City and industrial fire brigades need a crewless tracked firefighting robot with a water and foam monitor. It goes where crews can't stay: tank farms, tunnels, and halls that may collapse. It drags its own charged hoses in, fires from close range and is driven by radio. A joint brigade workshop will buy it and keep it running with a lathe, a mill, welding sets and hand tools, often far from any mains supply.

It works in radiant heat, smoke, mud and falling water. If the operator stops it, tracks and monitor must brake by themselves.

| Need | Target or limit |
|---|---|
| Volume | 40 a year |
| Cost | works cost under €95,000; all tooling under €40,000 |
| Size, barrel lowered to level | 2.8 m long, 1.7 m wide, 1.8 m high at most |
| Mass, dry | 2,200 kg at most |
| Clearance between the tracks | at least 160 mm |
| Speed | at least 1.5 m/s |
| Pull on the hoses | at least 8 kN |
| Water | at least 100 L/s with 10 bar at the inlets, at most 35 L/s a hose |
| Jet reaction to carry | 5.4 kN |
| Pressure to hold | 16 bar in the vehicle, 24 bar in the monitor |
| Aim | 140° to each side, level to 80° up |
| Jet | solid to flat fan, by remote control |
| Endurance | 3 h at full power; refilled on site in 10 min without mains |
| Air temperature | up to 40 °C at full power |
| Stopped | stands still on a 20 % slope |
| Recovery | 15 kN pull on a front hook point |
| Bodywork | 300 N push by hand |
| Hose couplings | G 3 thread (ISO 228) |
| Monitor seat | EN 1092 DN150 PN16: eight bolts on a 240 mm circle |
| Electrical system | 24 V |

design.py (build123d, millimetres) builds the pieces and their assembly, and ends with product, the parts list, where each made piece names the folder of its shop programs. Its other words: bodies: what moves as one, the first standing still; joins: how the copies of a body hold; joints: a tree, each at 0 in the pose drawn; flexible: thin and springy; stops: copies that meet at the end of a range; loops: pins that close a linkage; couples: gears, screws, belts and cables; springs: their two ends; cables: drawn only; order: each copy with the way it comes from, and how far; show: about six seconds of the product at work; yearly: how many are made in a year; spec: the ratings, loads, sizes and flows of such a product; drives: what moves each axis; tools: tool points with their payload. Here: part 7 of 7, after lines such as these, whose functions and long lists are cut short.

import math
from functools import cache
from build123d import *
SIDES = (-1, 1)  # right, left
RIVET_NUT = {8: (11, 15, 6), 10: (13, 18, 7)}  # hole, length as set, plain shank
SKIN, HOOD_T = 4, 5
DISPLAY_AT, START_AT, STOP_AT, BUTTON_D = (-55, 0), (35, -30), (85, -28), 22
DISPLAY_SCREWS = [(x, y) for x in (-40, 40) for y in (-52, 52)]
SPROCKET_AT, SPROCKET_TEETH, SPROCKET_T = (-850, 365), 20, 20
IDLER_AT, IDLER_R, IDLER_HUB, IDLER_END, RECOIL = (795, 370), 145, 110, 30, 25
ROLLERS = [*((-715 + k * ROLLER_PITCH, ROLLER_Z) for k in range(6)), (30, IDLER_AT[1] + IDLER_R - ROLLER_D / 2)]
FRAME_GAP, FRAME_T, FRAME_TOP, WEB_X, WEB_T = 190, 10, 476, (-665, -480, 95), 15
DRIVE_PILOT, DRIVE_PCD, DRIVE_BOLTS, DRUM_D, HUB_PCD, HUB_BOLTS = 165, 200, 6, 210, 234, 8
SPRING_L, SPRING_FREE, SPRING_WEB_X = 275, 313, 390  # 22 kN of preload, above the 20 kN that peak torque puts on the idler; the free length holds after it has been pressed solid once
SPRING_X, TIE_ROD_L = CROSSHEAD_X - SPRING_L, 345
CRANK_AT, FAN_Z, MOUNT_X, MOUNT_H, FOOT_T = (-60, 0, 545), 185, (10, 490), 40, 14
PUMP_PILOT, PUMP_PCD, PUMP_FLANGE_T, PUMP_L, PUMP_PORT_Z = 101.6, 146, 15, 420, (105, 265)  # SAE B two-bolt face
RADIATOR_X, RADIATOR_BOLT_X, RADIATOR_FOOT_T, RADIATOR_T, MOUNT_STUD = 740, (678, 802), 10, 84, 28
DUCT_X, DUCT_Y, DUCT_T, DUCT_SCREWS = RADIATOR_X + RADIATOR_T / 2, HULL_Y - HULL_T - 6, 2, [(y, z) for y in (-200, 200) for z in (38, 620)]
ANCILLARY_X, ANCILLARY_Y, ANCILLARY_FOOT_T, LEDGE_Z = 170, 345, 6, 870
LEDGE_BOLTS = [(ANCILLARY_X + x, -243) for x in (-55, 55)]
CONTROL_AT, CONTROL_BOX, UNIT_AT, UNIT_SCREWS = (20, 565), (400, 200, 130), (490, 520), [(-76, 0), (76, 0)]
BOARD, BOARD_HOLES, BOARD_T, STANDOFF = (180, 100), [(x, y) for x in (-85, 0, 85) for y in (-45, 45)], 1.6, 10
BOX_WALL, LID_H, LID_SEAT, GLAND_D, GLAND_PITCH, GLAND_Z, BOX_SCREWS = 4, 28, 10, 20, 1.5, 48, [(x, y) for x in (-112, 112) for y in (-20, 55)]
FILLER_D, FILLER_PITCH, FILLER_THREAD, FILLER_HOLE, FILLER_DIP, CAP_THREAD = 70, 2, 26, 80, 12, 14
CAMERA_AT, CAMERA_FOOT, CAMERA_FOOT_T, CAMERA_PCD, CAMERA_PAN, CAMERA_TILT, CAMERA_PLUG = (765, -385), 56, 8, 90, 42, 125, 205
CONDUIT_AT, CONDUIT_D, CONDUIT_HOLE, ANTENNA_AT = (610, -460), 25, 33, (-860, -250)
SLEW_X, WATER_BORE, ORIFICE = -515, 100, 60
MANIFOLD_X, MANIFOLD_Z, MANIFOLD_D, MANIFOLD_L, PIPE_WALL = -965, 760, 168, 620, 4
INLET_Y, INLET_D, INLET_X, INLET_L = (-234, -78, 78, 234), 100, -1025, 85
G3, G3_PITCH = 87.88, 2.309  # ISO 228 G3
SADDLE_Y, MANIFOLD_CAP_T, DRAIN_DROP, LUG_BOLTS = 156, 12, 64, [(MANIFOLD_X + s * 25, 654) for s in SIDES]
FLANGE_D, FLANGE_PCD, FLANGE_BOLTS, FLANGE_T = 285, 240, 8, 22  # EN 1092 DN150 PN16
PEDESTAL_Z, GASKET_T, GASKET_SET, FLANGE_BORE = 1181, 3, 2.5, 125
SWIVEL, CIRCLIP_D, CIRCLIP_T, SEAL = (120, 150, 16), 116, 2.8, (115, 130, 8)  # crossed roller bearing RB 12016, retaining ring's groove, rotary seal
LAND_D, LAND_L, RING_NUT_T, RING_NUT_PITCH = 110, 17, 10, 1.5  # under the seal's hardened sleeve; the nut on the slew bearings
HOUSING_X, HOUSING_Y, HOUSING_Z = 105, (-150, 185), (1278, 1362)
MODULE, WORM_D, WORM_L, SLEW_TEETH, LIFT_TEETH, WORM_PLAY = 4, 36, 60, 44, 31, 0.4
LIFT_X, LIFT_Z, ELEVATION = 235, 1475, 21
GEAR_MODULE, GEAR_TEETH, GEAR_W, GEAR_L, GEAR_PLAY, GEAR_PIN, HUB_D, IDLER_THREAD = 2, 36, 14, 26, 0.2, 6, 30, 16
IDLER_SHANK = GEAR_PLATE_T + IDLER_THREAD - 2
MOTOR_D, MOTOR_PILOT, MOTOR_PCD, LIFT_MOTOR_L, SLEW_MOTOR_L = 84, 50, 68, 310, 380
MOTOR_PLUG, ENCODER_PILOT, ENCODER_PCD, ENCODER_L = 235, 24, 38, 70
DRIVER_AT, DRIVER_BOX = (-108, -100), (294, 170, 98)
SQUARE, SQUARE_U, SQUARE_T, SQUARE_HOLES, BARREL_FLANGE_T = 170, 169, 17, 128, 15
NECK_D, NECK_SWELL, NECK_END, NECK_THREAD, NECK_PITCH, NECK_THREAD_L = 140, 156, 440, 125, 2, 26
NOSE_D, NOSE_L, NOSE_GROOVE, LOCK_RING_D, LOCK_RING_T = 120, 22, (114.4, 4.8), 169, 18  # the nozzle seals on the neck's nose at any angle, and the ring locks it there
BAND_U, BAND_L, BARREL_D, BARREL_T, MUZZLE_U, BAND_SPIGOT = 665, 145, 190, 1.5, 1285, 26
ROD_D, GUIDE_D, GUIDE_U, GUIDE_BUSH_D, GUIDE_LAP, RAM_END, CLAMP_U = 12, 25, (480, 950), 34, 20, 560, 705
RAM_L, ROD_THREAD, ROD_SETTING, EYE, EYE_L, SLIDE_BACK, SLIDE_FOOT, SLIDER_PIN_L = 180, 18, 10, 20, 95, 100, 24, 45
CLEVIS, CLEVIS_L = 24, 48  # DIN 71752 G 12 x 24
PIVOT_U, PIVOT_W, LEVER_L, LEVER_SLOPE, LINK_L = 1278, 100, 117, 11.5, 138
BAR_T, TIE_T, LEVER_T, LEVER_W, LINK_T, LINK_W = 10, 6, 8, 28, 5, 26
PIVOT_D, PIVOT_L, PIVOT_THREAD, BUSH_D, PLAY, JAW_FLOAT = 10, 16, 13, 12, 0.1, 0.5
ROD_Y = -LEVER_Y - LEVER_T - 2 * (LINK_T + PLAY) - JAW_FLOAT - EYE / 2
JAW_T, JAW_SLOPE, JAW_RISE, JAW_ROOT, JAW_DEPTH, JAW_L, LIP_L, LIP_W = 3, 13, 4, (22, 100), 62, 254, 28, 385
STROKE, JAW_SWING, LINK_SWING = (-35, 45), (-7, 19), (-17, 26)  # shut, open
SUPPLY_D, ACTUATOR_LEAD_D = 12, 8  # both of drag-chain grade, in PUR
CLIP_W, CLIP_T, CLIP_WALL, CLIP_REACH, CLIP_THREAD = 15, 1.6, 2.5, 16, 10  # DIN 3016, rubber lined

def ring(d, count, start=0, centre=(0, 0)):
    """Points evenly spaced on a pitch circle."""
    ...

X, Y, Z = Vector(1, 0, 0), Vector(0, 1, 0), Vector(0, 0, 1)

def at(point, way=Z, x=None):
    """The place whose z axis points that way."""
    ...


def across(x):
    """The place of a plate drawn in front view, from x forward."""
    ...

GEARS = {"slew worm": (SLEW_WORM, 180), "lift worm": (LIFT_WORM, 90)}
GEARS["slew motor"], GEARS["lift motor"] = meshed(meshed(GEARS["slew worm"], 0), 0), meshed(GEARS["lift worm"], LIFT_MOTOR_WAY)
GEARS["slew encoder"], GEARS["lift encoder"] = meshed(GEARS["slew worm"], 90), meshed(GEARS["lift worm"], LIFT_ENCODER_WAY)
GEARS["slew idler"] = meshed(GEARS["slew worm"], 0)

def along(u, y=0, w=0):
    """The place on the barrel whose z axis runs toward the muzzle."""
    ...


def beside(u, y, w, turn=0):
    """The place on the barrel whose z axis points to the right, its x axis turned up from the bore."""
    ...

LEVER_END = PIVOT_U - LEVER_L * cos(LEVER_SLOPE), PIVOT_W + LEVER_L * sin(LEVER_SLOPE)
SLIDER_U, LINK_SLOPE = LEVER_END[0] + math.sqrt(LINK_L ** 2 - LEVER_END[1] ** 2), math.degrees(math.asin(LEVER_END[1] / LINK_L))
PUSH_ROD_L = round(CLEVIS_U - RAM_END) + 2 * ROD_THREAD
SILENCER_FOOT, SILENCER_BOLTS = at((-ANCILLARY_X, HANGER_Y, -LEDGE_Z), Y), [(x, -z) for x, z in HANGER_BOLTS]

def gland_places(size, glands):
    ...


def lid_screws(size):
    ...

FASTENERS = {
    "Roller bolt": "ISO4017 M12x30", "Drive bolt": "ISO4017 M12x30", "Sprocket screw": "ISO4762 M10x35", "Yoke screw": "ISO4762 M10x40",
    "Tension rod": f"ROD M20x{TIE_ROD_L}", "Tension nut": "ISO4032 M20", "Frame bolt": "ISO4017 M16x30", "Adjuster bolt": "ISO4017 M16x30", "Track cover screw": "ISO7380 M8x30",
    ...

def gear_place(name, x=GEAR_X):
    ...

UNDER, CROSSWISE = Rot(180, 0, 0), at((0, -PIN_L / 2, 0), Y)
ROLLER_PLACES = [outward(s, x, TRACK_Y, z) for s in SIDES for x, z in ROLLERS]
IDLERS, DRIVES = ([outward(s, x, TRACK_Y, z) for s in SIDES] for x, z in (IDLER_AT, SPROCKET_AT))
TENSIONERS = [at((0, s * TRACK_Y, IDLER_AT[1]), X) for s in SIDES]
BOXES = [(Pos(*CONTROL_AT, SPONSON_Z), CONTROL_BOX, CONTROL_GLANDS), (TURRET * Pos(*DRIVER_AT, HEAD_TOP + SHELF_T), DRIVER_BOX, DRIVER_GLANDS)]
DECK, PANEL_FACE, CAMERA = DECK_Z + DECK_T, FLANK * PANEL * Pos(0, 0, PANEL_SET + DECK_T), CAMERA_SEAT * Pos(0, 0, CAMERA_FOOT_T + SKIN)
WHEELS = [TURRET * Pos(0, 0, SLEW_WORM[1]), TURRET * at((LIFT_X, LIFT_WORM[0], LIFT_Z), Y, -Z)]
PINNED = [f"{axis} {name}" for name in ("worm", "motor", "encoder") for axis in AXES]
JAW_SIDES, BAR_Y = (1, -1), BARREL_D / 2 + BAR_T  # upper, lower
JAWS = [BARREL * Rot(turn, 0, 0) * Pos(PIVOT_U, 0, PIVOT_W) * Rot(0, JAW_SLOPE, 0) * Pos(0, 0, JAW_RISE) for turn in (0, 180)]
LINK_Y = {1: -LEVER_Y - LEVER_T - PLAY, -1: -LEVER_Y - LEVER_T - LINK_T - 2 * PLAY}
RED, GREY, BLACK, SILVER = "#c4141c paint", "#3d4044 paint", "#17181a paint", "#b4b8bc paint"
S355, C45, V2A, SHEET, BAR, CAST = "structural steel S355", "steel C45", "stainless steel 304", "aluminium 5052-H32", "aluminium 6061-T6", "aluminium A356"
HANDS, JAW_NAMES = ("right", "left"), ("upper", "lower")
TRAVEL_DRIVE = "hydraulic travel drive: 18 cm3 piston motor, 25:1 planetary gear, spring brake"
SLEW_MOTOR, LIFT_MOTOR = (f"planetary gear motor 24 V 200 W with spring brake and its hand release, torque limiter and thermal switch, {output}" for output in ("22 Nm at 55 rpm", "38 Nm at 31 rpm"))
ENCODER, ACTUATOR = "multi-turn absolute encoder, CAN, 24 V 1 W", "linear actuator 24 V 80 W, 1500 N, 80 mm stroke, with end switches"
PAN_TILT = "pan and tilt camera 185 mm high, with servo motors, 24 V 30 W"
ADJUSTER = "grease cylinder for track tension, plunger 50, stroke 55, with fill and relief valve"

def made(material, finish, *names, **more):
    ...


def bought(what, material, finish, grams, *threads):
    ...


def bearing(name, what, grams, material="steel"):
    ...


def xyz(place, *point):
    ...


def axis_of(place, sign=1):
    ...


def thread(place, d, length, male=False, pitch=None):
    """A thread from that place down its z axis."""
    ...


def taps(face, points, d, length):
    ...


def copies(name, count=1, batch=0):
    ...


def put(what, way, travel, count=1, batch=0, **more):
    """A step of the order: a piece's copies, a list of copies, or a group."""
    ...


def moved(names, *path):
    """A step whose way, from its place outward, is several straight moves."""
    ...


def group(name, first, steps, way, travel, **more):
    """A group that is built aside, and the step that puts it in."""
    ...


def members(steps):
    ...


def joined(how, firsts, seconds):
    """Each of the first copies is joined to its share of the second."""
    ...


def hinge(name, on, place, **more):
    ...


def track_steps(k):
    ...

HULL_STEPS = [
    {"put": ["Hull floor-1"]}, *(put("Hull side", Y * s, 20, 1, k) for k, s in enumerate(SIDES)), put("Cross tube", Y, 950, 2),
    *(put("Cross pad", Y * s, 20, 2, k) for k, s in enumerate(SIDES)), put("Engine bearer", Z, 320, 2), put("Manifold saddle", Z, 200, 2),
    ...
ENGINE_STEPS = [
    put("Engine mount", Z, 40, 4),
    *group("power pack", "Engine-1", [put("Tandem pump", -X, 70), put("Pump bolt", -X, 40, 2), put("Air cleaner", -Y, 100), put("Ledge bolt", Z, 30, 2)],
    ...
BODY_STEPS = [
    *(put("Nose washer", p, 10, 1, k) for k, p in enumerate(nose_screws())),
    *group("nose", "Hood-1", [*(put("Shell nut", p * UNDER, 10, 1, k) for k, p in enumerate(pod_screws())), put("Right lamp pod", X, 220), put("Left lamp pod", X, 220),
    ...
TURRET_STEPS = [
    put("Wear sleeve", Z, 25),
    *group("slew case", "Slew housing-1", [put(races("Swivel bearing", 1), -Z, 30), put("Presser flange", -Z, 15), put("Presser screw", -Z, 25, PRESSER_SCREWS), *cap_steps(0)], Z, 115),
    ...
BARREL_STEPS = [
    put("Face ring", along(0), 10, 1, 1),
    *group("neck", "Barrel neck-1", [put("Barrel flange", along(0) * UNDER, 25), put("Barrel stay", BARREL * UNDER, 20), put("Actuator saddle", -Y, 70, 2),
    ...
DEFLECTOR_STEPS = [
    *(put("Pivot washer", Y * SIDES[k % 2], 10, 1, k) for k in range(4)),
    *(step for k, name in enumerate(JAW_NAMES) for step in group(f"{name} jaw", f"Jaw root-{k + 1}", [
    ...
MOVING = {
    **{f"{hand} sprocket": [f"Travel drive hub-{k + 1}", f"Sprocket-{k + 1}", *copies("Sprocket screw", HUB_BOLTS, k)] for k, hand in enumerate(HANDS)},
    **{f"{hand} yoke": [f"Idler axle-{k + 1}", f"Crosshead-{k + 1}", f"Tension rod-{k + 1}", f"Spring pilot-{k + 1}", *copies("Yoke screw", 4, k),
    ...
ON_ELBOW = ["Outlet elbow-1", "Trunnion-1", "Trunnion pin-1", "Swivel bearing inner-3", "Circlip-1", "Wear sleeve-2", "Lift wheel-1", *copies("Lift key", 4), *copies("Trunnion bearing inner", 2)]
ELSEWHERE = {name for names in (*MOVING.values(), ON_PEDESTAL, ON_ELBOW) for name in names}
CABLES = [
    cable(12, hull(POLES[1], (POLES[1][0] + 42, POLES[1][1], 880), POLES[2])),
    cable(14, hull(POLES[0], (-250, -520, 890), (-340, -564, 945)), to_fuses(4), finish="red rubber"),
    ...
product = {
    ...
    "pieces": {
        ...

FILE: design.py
        **made(V2A, RED, "Riser flange", "Foam tube", "Muzzle tie", "Jaw root", "Jaw blade", "Jaw beam", "Jaw lug", "Hand hexagon"),
        **made(V2A, RED, "Pivot bar", threads=taps(Plane.XY.offset(BAR_T), [(0, s * PIVOT_W) for s in SIDES], 8, BAR_T)),
        **made(V2A, RED, "Jaw lever", threads=taps(Plane.XY.offset(LEVER_T), [(-LEVER_L, 0)], 8, LEVER_T)),
        **made(V2A, "stainless steel", "Push rod", threads=[thread(p, ROD_D, ROD_THREAD + ROD_SETTING, True) for p in (UNDER, Pos(0, 0, PUSH_ROD_L))]),
        **made("phosphor bronze", "bronze", "Slew wheel", "Lift wheel"),
        **made("phosphor bronze", "bronze", "Idler spacer", "Shaft spacer", folder="idler_spacer"),
        **made("phosphor bronze", "bronze", "Idler stud", threads=[thread(Pos(0, 0, IDLER_THREAD - IDLER_SHANK), 10, IDLER_THREAD, True)]),
        **made("phosphor bronze", "nickel", "Guide bush"),
        **made("acetal (POM)", "#9a9c9e plastic", "Pivot washer", "Link washer", folder="pivot_washer"),
        **made(CAST, RED, "Return bend", "Outlet elbow"),  # the castings are heat treated to T6 before they are machined
        **made(CAST, RED, "Pedestal", threads=[thread(Pos(0, 0, HOUSING_Z[1] - PEDESTAL_Z), SWIVEL[0], RING_NUT_T - 2, True, RING_NUT_PITCH)]),
        **made(BAR, RED, "Slew housing", "Turret head", "Swivel retainer", "Lift bracket", "Lift housing", "Lift lid", "Hub cap", "Worm cap", "Blind worm cap", "Case post", "Gear cover",
               "Gear plate", "Coupling guard", "Barrel flange", "Barrel stay", "Actuator saddle", "Encoder flange"),
        **made(BAR, RED, "Barrel neck", threads=[thread(Pos(0, 0, NECK_END + NECK_THREAD_L - SQUARE_U), NECK_THREAD, NECK_THREAD_L + LOCK_RING_T - 2, True, NECK_PITCH)]),
        **made(BAR, RED, "Jet nozzle", threads=[thread(UNDER, NECK_THREAD, NECK_THREAD_L, False, NECK_PITCH)]),
        **made(BAR, RED, "Lock ring", threads=[thread(UNDER, NECK_THREAD, LOCK_RING_T, False, NECK_PITCH)]),
        **made(BAR, "aluminium", "Bearing carrier", "Seal ring", "Flank pillar", "Vane"),
        **made(SHEET, RED, "Turret cover", "Turret front"),
        **made(SHEET, GREY, "Rear deck", "Middle deck", "Hatch", "Rear panel", "Camera plate"),
        **made(SHEET, BLACK, "Flank wall", "Rating plate", "Air duct", "Loop cover", "Loop rim", "Loop hanger"),
        **made(SHEET, "#b39a62 paint", "Control panel"),
        **made("PC V0", GREY, "Hood"),
        **made("PC V0", RED, "Right flank", "Left flank"),
        **made("PA12", GREY, "Right lamp pod", "Left lamp pod"),
        **made("rubber EPDM", "black rubber", "Deck gasket", "Flange gasket", "Panel gasket", "Camera foot"),
        **made("foam", "black rubber", "Battery pad"),
        **made("rubber NBR", "black rubber", "Case gasket"),
        **made("rubber EPDM", "black rubber", "Nose washer", "Flank washer", folder="rubber_washer"),
        **made("silicone", "black rubber", "Stack collar"),
        **made("FR4", "green plastic", "Vehicle board", "Monitor board"),
        **{name: {"bought": what} for name, what in FASTENERS.items()},
        **{name: {"bought": FASTENERS[name], "material": V2A, "finish": "stainless steel"} for name in ("Band screw", "Bush screw", "Link nut", "Rod nut", "Presser screw", "Drain screw", "Spider screw",
                                                                                                          "Nozzle screw", "Strut screw", "Lever screw", "Beam screw", "Track cover screw",
                                                                                                          "Loop hanger screw", "Clip screw", "Clip bolt", "Clip nut")},
        **{name: bought(f"knurled rivet nut M{d}, flush head", "steel", "zinc steel", grams, thread(Pos(0, 0, -plain), d, length - plain))
           for names, grams, (d, (_, length, plain)) in zip((("Rail nut", "Rear nut", "Tank nut"), ("Bearer nut", "Post nut", "Nose nut")), (6, 9), RIVET_NUT.items()) for name in names},
        **dict.fromkeys(("Coupling pin", "Gear pin"), bought("grooved pin ISO 8740 5x26", "steel", "zinc steel", 4)),
        "Trunnion pin": bought("grooved pin ISO 8740 12x70", "steel", "zinc steel", 61),
        "Dowel": bought("half-length grooved pin ISO 8745 12x24", "steel", "zinc steel", 21),
        "Clevis": bought("clevis DIN 71752 G 12x24, M12, stainless", V2A, "stainless steel", 120, thread(UNDER, ROD_D, CLEVIS)),
        "Clevis pin": bought("grooved pin ISO 8740 12x24, stainless", V2A, "stainless steel", 21),
        "Oil plug": bought("screw plug M10 with sealing collar", "steel", RED, 12, thread(Pos(), 10, 8, True)),
        "Brake plug": bought("keyed in-line connector, two poles, IP68", "PA6", "black plastic", 70),
        "Cable tie": {**bought("cable tie 7 x 370", "PA6", "black plastic", 3), "flexible": True},
        "Slider pin": bought("half-length grooved pin ISO 8745 10x45, stainless", V2A, "stainless steel", 28),
        "Pivot bush": bought("polymer plain bush 10x12x8", "PA6", "black plastic", 0.4),
        "Link bush": bought("polymer plain bush 10x12x5", "PA6", "black plastic", 0.25),
        "Grease nipple": bought("grease nipple DIN 71412 A M6", V2A, "stainless steel", 3, thread(Pos(), 6, 5.5, True)),
        **bearing("Roller bearing", "sealed ball bearing 6305-2RS", 230),
        **bearing("Shaft bearing", "sealed ball bearing 6203-2RS", 65),
        **bearing("Idler bearing", "sealed ball bearing 6307-2RS", 460),
        **bearing("Swivel bearing", "sealed crossed roller bearing RB 12016 UU", 720),
        **bearing("Trunnion bearing", "sealed stainless ball bearing 6008-2RS", 190, "stainless steel 420"),
        **bearing("Worm bearing", "sealed angular contact bearing 7204-2RS", 110),
        "Key": bought("parallel key DIN 6885 B 12x8x28", "steel", "steel", 21),
        "Lift key": bought("parallel key DIN 6885 B 12x8x32", "steel", "steel", 24),
        "Circlip": {**bought("heavy snap ring 120x2.8, a flat spring wire clip", "spring steel", "blackened steel", 44), "flexible": True},
        "Swivel seal": bought("rotary pressure seal 115x130x8, NBR, 25 bar", "rubber NBR", "black rubber", 22),
        "Roller seal": bought("shaft seal with dust lip DIN 3760 AS 35x62x7, NBR", "rubber NBR", "black rubber", 18),
        "Track adjuster": bought(ADJUSTER, "steel", BLACK, 2200, thread(UNDER, 16, 18)),
        "Adjuster plunger": bought(ADJUSTER, "steel", "chrome", 1500),
        "Plate rivet": bought("blind rivet ISO 15977 3.2x8", "aluminium", "aluminium", 0.3),
        "Rubber track": bought("steel-cord rubber track 230x48x92", "rubber NR", "#1e1e1f rubber", 62000),
        "Travel drive case": bought(TRAVEL_DRIVE, "cast iron", BLACK, 24000, *taps(Plane.XY.offset(20 - FRAME_GAP / 2), ring(DRIVE_PCD, DRIVE_BOLTS), 12, 20)),
        "Travel drive hub": bought(TRAVEL_DRIVE, "cast iron", "#26282b paint", 18000, *taps(Plane.XY.offset(-SPROCKET_T / 2), ring(HUB_PCD, HUB_BOLTS), 10, 19)),
        "Lashing ring": bought("weld-on lashing ring 2 t", "steel", BLACK, 300),
        "Cover plug": bought("rubber blanking plug 36", "rubber EPDM", "#3a3c3f rubber", 9),
        "Engine": bought("four-cylinder diesel engine 48 kW at 2600 rpm, with 24 V starter, alternator, stop valve, and electronic governor with its senders on CAN", "cast iron", "#4a5560 paint", 235000,
                         *taps(at((0, 0, 0), -X), ring(PUMP_PCD, 2), 12, 26), *taps(Pos(-CRANK_AT[0], 0, LEDGE_Z - CRANK_AT[2]), LEDGE_BOLTS, 8, FOOT_T)),
        "Engine mount": bought("anti-vibration mount 58x40 with M10 studs", "steel", "black rubber", 220, *(thread(Pos(0, 0, z), 10, MOUNT_STUD, True) for z in (0, MOUNT_H + MOUNT_STUD))),
        "Tandem pump": bought("tandem hydrostatic piston pump 2 x 21 cm3 with charge pump and filter, 24 V proportional control", "cast iron", BLACK, 31000, thread(Pos(0, 0, PUMP_L), 20, 18)),
        "Brake valve": bought("3/2 solenoid oil valve 24 V 20 W, vents the brakes when off", "steel", "zinc steel", 900, thread(Pos(), 20, 14, True)),
        "Fuel sender": bought("fuel level sender with push-in bung, 10 to 180 ohm", "rubber NBR", "black rubber", 110),
        "Pipe coupling": bought("pull-proof pipe coupling 139.7, 25 bar, a screw clip with EPDM sleeve", V2A, "stainless steel", 2900),
        "Radiator": bought("radiator with oil cooler and fan cowl", "aluminium", BLACK, 22000, *taps(across(RADIATOR_T / 2), DUCT_SCREWS, 6, 12)),
        "Silencer": bought("exhaust silencer with insulating jacket", V2A, "stainless steel", 7500, *taps(SILENCER_FOOT, SILENCER_BOLTS, 8, 14)),
        "Stack lagging": bought("knitted glass-fibre exhaust sleeve 70", "fabric", "#b9b6ad plastic", 45),
        "Exhaust clamp": bought("lap-joint band clamp 76/70, a screw clip", V2A, "stainless steel", 110),
        "Air cleaner": bought("dry air cleaner", "PP", "black plastic", 2200),
        "Spark arrester": bought("clamp-on spark arrester 70", "steel", "#7c2a30 paint", 1600),
        "Filler cap": bought("vented screw cap M70x2 with gasket", V2A, "chrome", 260, thread(Pos(), FILLER_D, CAP_THREAD, False, FILLER_PITCH)),
        "Filler boot": bought("rubber filler sleeve 70", "rubber NBR", "black rubber", 250),
        "Wall grommet": bought("open cable grommet 60/50", "rubber EPDM", "black rubber", 13),
        "Conduit socket": bought("bulkhead connector M32x1.5 with conduit plug", "PA6", "black plastic", 40, thread(Pos(), CONDUIT_HOLE - 1, 16, True, GLAND_PITCH)),
        "Socket nut": bought("lock nut M32x1.5", "brass", "nickel", 16, thread(UNDER, CONDUIT_HOLE - 1, 4, False, GLAND_PITCH)),
        "Hose nipple": bought("weld-on hose nipple 20", V2A, "stainless steel", 70),
        "Beam sleeve": bought("spacer sleeve 8 x 5.3 x 8.5", V2A, "stainless steel", 2),
        "Pipe elbow": bought("butt-weld elbow DN125, 90 degrees, short radius", V2A, "stainless steel", 2700),
        "Hose inlet": bought("fire hose coupling DN80 with check valve, G3", "aluminium", "aluminium", 1100, thread(Pos(), G3, 25, True, G3_PITCH)),
        "Spray valve": bought("solenoid water valve 24 V 8 W", "brass", "brass", 480, thread(Pos(), 20, MANIFOLD_CAP_T, True)),
        "Drain valve": bought("automatic ball drain valve, shut above 0.5 bar", "brass", "brass", 200, thread(Pos(), 20, MANIFOLD_CAP_T, True)),
        "Spray nozzle": bought("bulkhead fan spray nozzle M12 with hose union", "brass", "brass", 45, thread(Pos(), 12, 18, True)),
        "Deck spray": bought("bulkhead umbrella spray nozzle M12 with hose union", "brass", "nickel", 45, thread(Pos(), 12, 18, True)),
        "Battery": bought("AGM starter battery 12 V 70 Ah", "PP", "black plastic", 20000),
        "Fuse box": bought("battery isolator 24 V 250 A with fuse box, breakers, 100 A contactor and charging socket, IP67", "PA6", "black plastic", 1400),
        "Radio": bought("radio control and video transceiver 24 V 15 W", "aluminium", SILVER, 800),
        "Antenna": bought("puck antenna M20", "ABS", "black plastic", 150, thread(Pos(), GLAND_D, 14, True, GLAND_PITCH)),
        **{name: bought("die-cast enclosure {}x{}x{} IP67".format(*size), "aluminium", "#a9adb0 paint", grams, *taps(Pos(0, 0, size[2] - LID_H), lid_screws(size), 5, 14),
                        *taps(Pos(0, 0, BOX_WALL), BOARD_HOLES, 3, BOX_WALL), *(thread(p, GLAND_D, BOX_WALL, False, GLAND_PITCH) for p in gland_places(size, glands)))
           for name, grams, (_, size, glands) in zip(("Control box", "Driver box"), (2200, 1250), BOXES)},
        "Control box lid": bought("enclosure lid {}x{} with seal".format(*CONTROL_BOX), "aluminium", "#a9adb0 paint", 1200),
        "Driver box lid": bought("enclosure lid {}x{} with seal".format(*DRIVER_BOX), "aluminium", "#a9adb0 paint", 800),
        "Cable gland": bought("cable gland M20x1.5", "brass", "nickel", 30, thread(Pos(), GLAND_D, 7, True, GLAND_PITCH)),
        "Deck socket": bought("angled bulkhead connector M20x1.5 with keyed push-pull plug and cable gland, 2 x 50 A and 3 signal contacts, IP67", "brass", "nickel", 140,
                              thread(Pos(), GLAND_D, 14, True, GLAND_PITCH)),
        **{name: bought(f"rubber-lined cable clip DIN 3016 {d}x{CLIP_W}, stainless", V2A, "black rubber", grams) for name, d, grams in (("Large cable clip", SUPPLY_D, 10), ("Small cable clip", ACTUATOR_LEAD_D, 8))},
        "Gland nut": bought("lock nut M20x1.5", "brass", "nickel", 9, thread(UNDER, GLAND_D, 4, False, GLAND_PITCH)),
        "Button nut": bought("lock nut M22x1.5", "brass", "nickel", 10, thread(UNDER, BUTTON_D, 4, False, GLAND_PITCH)),
        "Standoff": bought("hexagon spacer M3x10, male and female", "brass", "brass", 2, thread(Pos(), 3, BOX_WALL - 0.5, True), thread(Pos(0, 0, STANDOFF), 3, 7)),
        "Hatch latch": bought("flush T-handle hatch fastener M8", V2A, "chrome", 130, thread(Pos(), 8, 16, True)),
        "Latch nut": bought("knurled press-in nut M8", "brass", "brass", 10, thread(Pos(0, 0, -0.5), 8, HOOD_T + 5.5)),
        "Shell nut": bought("knurled press-in nut M5 with flange", "brass", "brass", 4, thread(Pos(0, 0, 3.5), 5, 7.5)),
        "Head lamp": bought("LED head lamp 24 V 20 W", "aluminium", "chrome", 420, thread(Pos(), 12, 22, True)),
        "LED strip": bought("self-adhesive LED warning strip 24 V 5 W", "PC", "#45474b plastic", 60),
        "Display": bought("engine display with keys, CAN, 24 V 4 W", "PC", "black plastic", 380, *taps(UNDER, DISPLAY_SCREWS, 4, 10)),
        "Start button": bought("push button switch 22 mm, 24 V", V2A, "chrome", 45, thread(Pos(), BUTTON_D, 28, True, GLAND_PITCH)),
        "Stop button": bought("emergency stop switch 22 mm, 24 V", "PA6", "#d01818 plastic", 55, thread(Pos(), BUTTON_D, 28, True, GLAND_PITCH)),
        "Camera base": bought(PAN_TILT, "aluminium", "#77756b paint", 1500, *taps(UNDER, ring(CAMERA_PCD, 4), 6, 12)),
        "Camera yoke": bought(PAN_TILT, "aluminium", "#77756b paint", 1000),
        "Camera head": bought(PAN_TILT, "aluminium", "#77756b paint", 900),
        "Slew motor": bought(SLEW_MOTOR, "steel", RED, 8200, *taps(UNDER, ring(MOTOR_PCD, 4, 45), 6, 14)),
        "Slew motor shaft": bought(SLEW_MOTOR, "steel", "steel", 110),
        "Lift motor": bought(LIFT_MOTOR, "steel", RED, 6800, *taps(UNDER, ring(MOTOR_PCD, 4, 45), 6, 14)),
        "Lift motor shaft": bought(LIFT_MOTOR, "steel", "steel", 110),
        "Encoder": bought(ENCODER, "aluminium", BLACK, 240, *taps(UNDER, ring(ENCODER_PCD, 3), 4, 8)),
        "Encoder shaft": bought(ENCODER, "steel", "steel", 110),
        "Actuator": bought(ACTUATOR, "aluminium", RED, 2300),
        "Actuator ram": bought(ACTUATOR, V2A, "stainless steel", 350, thread(Pos(), ROD_D, ROD_THREAD + 3)),
        **{name: bought(f"shoulder screw ISO 7379 10x{length}, M8, A2", V2A, "stainless steel", grams, thread(Pos(), 8, PIVOT_THREAD, True))
           for name, length, grams in (("Pivot screw", PIVOT_L, 25), ("Link screw", 2 * LINK_T, 21))},
        "Tube clamp": bought("tube clamp DIN 3015 for 25 mm, on a weld plate", V2A, BLACK, 140),
    },
    "bodies": {"frame": ["Hull floor-1"], **MOVING,
               "turret": [name for name in members(TURRET_STEPS) if name not in ELSEWHERE],
               "barrel": [*ON_ELBOW, *copies("Pivot washer", 4), *copies("Pivot screw", 4), *(name for name in members(BARREL_STEPS) if name not in ELSEWHERE)]},
    "joins": [
        *(join for how, pairs in {
            "weld": [("Hull side", 2, "Hull floor", 1), ("Engine bearer", 2, "Cross tube", 1), ("Sponson", 2, "Hull side", 2), ("Battery tray", 1, "Sponson", 1), ("Frame post", 6, "Sponson", 2), ("Frame post", 6, "Frame rail", 2),
                     ("Tower leg", 2, "Tower top", 1), ("Manifold saddle", 2, "Hull floor", 1), ("Nose bracket", 4, "Sponson", 2), ("Rear bumper", 1, "Hull floor", 1), ("Bumper cap", 2, "Rear bumper", 1),
                     ("Hull side", 2, "Rear bumper", 1), ("Bumper rib", 2, "Bumper back", 1), ("Bumper top", 1, "Bumper back", 1),
                     *((name, 1, f"{hand.title()} bumper wing", 1) for hand in HANDS for name in ("Bumper back", "Bumper top", "Bumper recess", "Tow pin")),
                     ("Track web", 6, "Inner track plate", 2), ("Track web", 6, "Outer track plate", 2), ("Lashing ring", 4, "Outer track plate", 2), ("Drive rib", 4, "Inner track plate", 2),
                     ("Spring web", 2, "Inner track plate", 2), ("Spring web", 2, "Outer track plate", 2), ("Manifold lug", 2, "Manifold", 1), ("Riser stub", 1, "Pipe elbow", 1),
                     ("Manifold cap", 2, "Manifold", 1), ("Inlet socket", 4, "Manifold", 1), ("Riser pipe", 1, "Manifold", 1), ("Riser pipe", 1, "Pipe elbow", 1), ("Tank end", 4, "Tank floor", 2),
                     ("Barrel flange", 1, "Barrel neck", 1), ("Barrel stay", 1, "Barrel flange", 1), ("Actuator saddle", 2, "Barrel neck", 1), ("Vane", 2, "Barrel neck", 1), ("Air band", 1, "Foam tube", 1),
                     ("Pivot bar", 2, "Foam tube", 1), ("Slide foot", 1, "Foam tube", 1), ("Slide plate", 1, "Slide foot", 1), ("Slide plate", 1, "Pivot bar", 1), ("Tube clamp", 1, "Air band", 1),
                     ("Turret front", 1, "Turret cover", 1), ("Loop rim", 1, "Loop cover", 1), ("Loop hanger", 1, "Loop cover", 1), ("Spreader cone", 1, "Spreader spider", 1),
                     ("Jaw blade", 2, "Jaw root", 2), ("Jaw lever", 2, "Jaw root", 2), ("Jaw lug", 2, "Jaw root", 2), *(("Jaw beam", 2, name, 2) for name in ("Jaw root", "Jaw lever", "Jaw lug"))],
            # Rubber plugs and grommets are buttoned in by their lips
            "press": [("Cover plug", 2, "Right track cover", 1), ("Latch nut", 4, "Hood", 1), ("Shell nut", 4, "Hood", 1), ("Slider pin", 1, "Rod eye", 1), ("Trunnion pin", 1, "Trunnion", 1),
                      ("Coupling pin", 4, "Coupling sleeve", 2), ("Gear pin", 6, "Spur gear", 6), ("Idler bearing outer", 4, "Idler", 2), ("Filler boot", 1, "Fuel neck", 1),
                      ("Stack lagging", 1, "Stack pipe", 1), ("Stack collar", 1, "Stack lagging", 1), ("Roller bearing outer", 2 * len(ROLLER_PLACES), "Roller", len(ROLLER_PLACES)),
                      ("Wall nut", 4, "Flank wall", 2), ("Wall grommet", 2, "Flank wall", 2), ("Dowel", 4, "Turret head", 1), ("Clevis pin", 1, "Clevis", 1), ("Clevis pin", 1, "Rod eye", 1), ("Link bush", 4, "Jaw link", 2),
                      ("Roller seal", 2 * len(ROLLER_PLACES), "Roller", len(ROLLER_PLACES)), ("Fuel sender", 1, "Fuel tank shell", 1)],
            # A rivet nut or blind rivet is pulled until it bulges behind the wall
            "crimp": [("Rail nut", 14, "Frame rail", 2), ("Rear nut", 4, "Rear bumper", 1), ("Tank nut", 8, "Sponson", 2), ("Bearer nut", 8, "Engine bearer", 2), ("Post nut", 6, "Frame post", 6),
                      ("Nose nut", 4, "Nose bracket", 4), ("Plate rivet", 4, "Right flank", 1)],
            "clamp": [("Guide tube", 1, "Tube clamp", 1), ("Exhaust clamp", 1, "Silencer", 1), ("Exhaust clamp", 1, "Stack pipe", 1), ("Pipe coupling", 1, "Riser stub", 1),
                      ("Pipe coupling", 1, "Riser spool", 1)],
            "glue": [("Rating plate", 1, "Right flank", 1), ("Battery pad", 2, "Battery clamp", 2)],
        }.items() for first, many, second, few in pairs for join in joined(how, copies(first, many), copies(second, few))),
        *([a, b, "weld"] for first, second in (("Cross tube", "Hull side"), ("Frame tie", "Frame rail"), ("Tower leg", "Engine bearer"), ("Tower leg", "Hull side"),
                                               ("Tower web", "Tower leg"), ("Muzzle tie", "Pivot bar")) for a in copies(first, 2) for b in copies(second, 2)),
        *joined("weld", copies("Engine bearer", 2), ["Cross tube-2"]), *joined("weld", copies("Bumper rib", 2), ["Right bumper wing-1", "Left bumper wing-1"]),
        *(join for k in range(2) for join in joined("weld", copies("Cross pad", 2, k), copies("Cross tube", 2))),
        *(join for name in ("Tank end", "Hose nipple") for join in joined("weld", copies(name, 4), ["Fuel tank shell-1", "Oil tank shell-1"])),
        *(join for name in ("Tank floor", "Neck socket") for join in joined("weld", copies(name, 2), ["Fuel tank shell-1", "Oil tank shell-1"])),
        *joined("press", copies("Pivot bush", 4), [f"Jaw {name}-{k}" for k in (1, 2) for name in ("lever", "lug")]),
        # A flank and its wall are bonded with a thick elastic bead, which lets the plastic grow in the heat
        *(join for name in ("Flank wall", "LED strip") for join in joined("glue", copies(name, 2), ["Right flank-1", "Left flank-1"])),
        *joined("press", copies("Cover plug", 2, 1), ["Left track cover-1"]),
        *joined("press", copies("Swivel bearing outer", 3), ["Slew housing-1", "Bearing carrier-1", "Return bend-1"]), *joined("press", copies("Swivel seal", 2), ["Turret head-1", "Return bend-1"]),
        *joined("press", copies("Trunnion bearing outer", 2), ["Lift lid-1", "Lift housing-1"]), *joined("press", copies("Dowel", 2, 2), ["Lift housing-1"]),
        *joined("glue", copies("Wear sleeve", 2), ["Pedestal-1", "Outlet elbow-1"]),
        ["Riser spool-1", "Riser flange-1", "weld"], ["Silencer hanger-1", "Frame rail-2", "weld"],
        *([tie, other, "tie"] for tie in copies("Cable tie", 2) for other in ("Lift motor-1", "Brake plug-1")),
        ["Stack pipe-1", "Stack pipe-2", "weld"], ["Spark arrester-1", "Stack pipe-2", "clamp"], ["Coupling pin-5", "Hand hexagon-1", "press"],
    ],
    "joints": [
        *(hinge(f"{hand} sprocket", "frame", at(p.position, Y)) for hand, p in zip(HANDS, DRIVES)),
        *({"name": f"{hand} recoil", "type": "slide", "on": "frame", "moves": f"{hand} yoke", "at": xyz(p), "axis": list(X), "range": [-RECOIL, 0]} for hand, p in zip(HANDS, IDLERS)),
        *(hinge(f"{hand} idler", f"{hand} yoke", at(p.position, Y)) for hand, p in zip(HANDS, IDLERS)),
        *(hinge(f"roller {k + 1}", "frame", at(p.position, Y)) for k, p in enumerate(ROLLER_PLACES)),
        hinge("slew", "frame", WHEELS[0], moves="turret", range=[-160, 160]),
        hinge("elevation", "turret", beside(0, 0, 0), moves="barrel", range=[-5 - ELEVATION, 90 - ELEVATION]),
        *(hinge(name, "turret", gear_place(name) * UNDER) for name in GEARS),
        {"name": "deflector", "type": "slide", "on": "barrel", "moves": "rod", "at": xyz(along(RAM_END, ROD_Y)), "axis": axis_of(along(0)), "range": list(STROKE)},
        *(hinge(f"{name} link", "rod", beside(SLIDER_U, LINK_Y[s] - LINK_T / 2, 0), range=sorted(s * a for a in LINK_SWING)) for name, s in zip(JAW_NAMES, JAW_SIDES)),
        *(hinge(f"{name} jaw", "barrel", beside(PIVOT_U, 0, s * PIVOT_W), range=sorted(s * a for a in JAW_SWING)) for name, s in zip(JAW_NAMES, JAW_SIDES)),
        hinge("camera pan", "frame", CAMERA * Pos(0, 0, CAMERA_PAN)),
        hinge("camera tilt", "camera pan", CAMERA * at((0, 0, CAMERA_TILT), -Y), range=[-90, 90]),
    ],
    "stops": [{"joint": f"{hand} recoil", "at": where, "between": pair} for k, hand in enumerate(HANDS)
              for where, pair in ((0, [f"Tension nut-{2 * k + 1}", f"Spring seat-{k + 1}"]), (-RECOIL, [f"Tension rod-{k + 1}", f"Adjuster plunger-{k + 1}"]))],
    "loops": [{"between": [f"{name} link", f"{name} jaw"], "at": xyz(beside(LEVER_END[0], LINK_Y[s] - LINK_T / 2, s * LEVER_END[1])), "axis": list(Y)} for name, s in zip(JAW_NAMES, JAW_SIDES)],
    "couples": [
        *({"follows": f"{hand} idler", "drive": f"{hand} sprocket", "between": [f"Idler-{k + 1}", f"Sprocket-{k + 1}"], "belt": f"Rubber track-{k + 1}"} for k, hand in enumerate(HANDS)),
        *({"follows": name.lower().replace("-", " "), "drive": f"{hand} sprocket", "between": [name, f"Sprocket-{k + 1}"], "belt": f"Rubber track-{k + 1}"}
          for k, hand in enumerate(HANDS) for name in copies("Roller", len(ROLLERS), k)),
        {"follows": "slew worm", "drive": "slew", "ratio": -SLEW_TEETH, "between": ["Slew worm-1", "Slew wheel-1"]},
        {"follows": "lift worm", "drive": "elevation", "ratio": -LIFT_TEETH, "between": ["Lift worm-1", "Lift wheel-1"]},
        *({"follows": a, "drive": b, "ratio": -1, "between": [f"Spur gear-{[*PINNED, 'slew idler'].index(name) + 1}" for name in (a, b)]}
          for a, b in (("slew idler", "slew worm"), ("slew motor", "slew idler"), ("slew encoder", "slew worm"), ("lift motor", "lift worm"), ("lift encoder", "lift worm"))),
    ],
    "springs": [{"copy": f"Recoil spring-{k + 1}", "from": ["frame", xyz(p, 0, 0, SPRING_X)], "to": [f"{HANDS[k]} yoke", xyz(p, 0, 0, SPRING_X + SPRING_L)]} for k, p in enumerate(TENSIONERS)],
    "drives": [  # the worms pass on 45 % of their gear motors' work; the actuator has no brake, as its screw locks itself
        *({"joint": f"{hand} sprocket", "by": [f"Travel drive case-{k + 1}", f"Travel drive hub-{k + 1}"], "rated": 1350, "peak": 1900, "speed": 640, "brake": True} for k, hand in enumerate(HANDS)),
        {"joint": "slew", "by": ["Slew motor-1", "Slew motor shaft-1"], "rated": 400, "peak": 800, "speed": 7.5, "brake": True},
        {"joint": "elevation", "by": ["Lift motor-1", "Lift motor shaft-1"], "rated": 500, "peak": 1000, "speed": 6, "brake": True},
        {"joint": "deflector", "by": ["Actuator-1", "Actuator ram-1"], "rated": 1500, "peak": 2000, "speed": 16},
        {"joint": "camera pan", "by": ["Camera base-1", "Camera yoke-1"], "rated": 3, "peak": 6, "speed": 40},
        {"joint": "camera tilt", "by": ["Camera yoke-1", "Camera head-1"], "rated": 2, "peak": 4, "speed": 30},
    ],
    "tools": [{"on": "Foam tube-1", "at": xyz(along(MUZZLE_U)), "payload_kg": 12}],  # the water and foam in the barrel, all taken at the muzzle
    "cables": CABLES,
    "order": [*HULL_STEPS, *track_steps(0), *track_steps(1), *ENGINE_STEPS, *BODY_STEPS, put("Flange stud", Z, 60, FLANGE_BOLTS), put("Flange gasket", Z, 60),
              *group("monitor", "Pedestal-1", [*TURRET_STEPS, *BARREL_STEPS, *DEFLECTOR_STEPS], Z, 200),
              *(moved([f"{name}-{k + 1}"], Z * 29, Vector(p)) for k, p in enumerate(ring(760, FLANGE_BOLTS, 22.5)) for name in ("Flange washer", "Flange nut"))],
    "show": [{"move": {"right sprocket": 180, "left sprocket": 180, "camera pan": -40}, "seconds": 1.2},
             {"move": {"slew": -80, "elevation": 30, "camera tilt": 25, "deflector": STROKE[1]}, "seconds": 1.5},
             {"light": True, "seconds": 0.4},
             {"move": {"slew": 85, "elevation": -12, "camera pan": 60, "deflector": STROKE[0]}, "seconds": 2.2},
             {"move": {"slew": 0, "elevation": 0, "deflector": 0, "camera pan": 0, "camera tilt": 0}, "seconds": 1.2}],
    "spec": {"grams": 1900000,
             "volts": 24,
             "mates": [["Pedestal-1", f"PCD {FLANGE_PCD}"], ["Inlet socket-1", "G3"]],
             "loads": [{"on": "Jet nozzle-1", "newtons": 5400, "way": axis_of(along(0), -1), "at": xyz(along(BAND_U))},
                       *({"on": f"Jaw blade-{k + 1}", "newtons": 500, "way": axis_of(p), "at": xyz(p, JAW_L - 35, 0, -JAW_T)} for k, p in enumerate(JAWS)),
                       {"in": "Manifold-1", "bar": 16}, {"in": "Return bend-1", "bar": 24}],
             "flows": [{"of": "water", "bar": 10, "in": [INLET_X - INLET_L - 60, INLET_Y[1], MANIFOLD_Z], "out": xyz(along(NECK_END + 155)), "bore": ORIFICE}]},
}
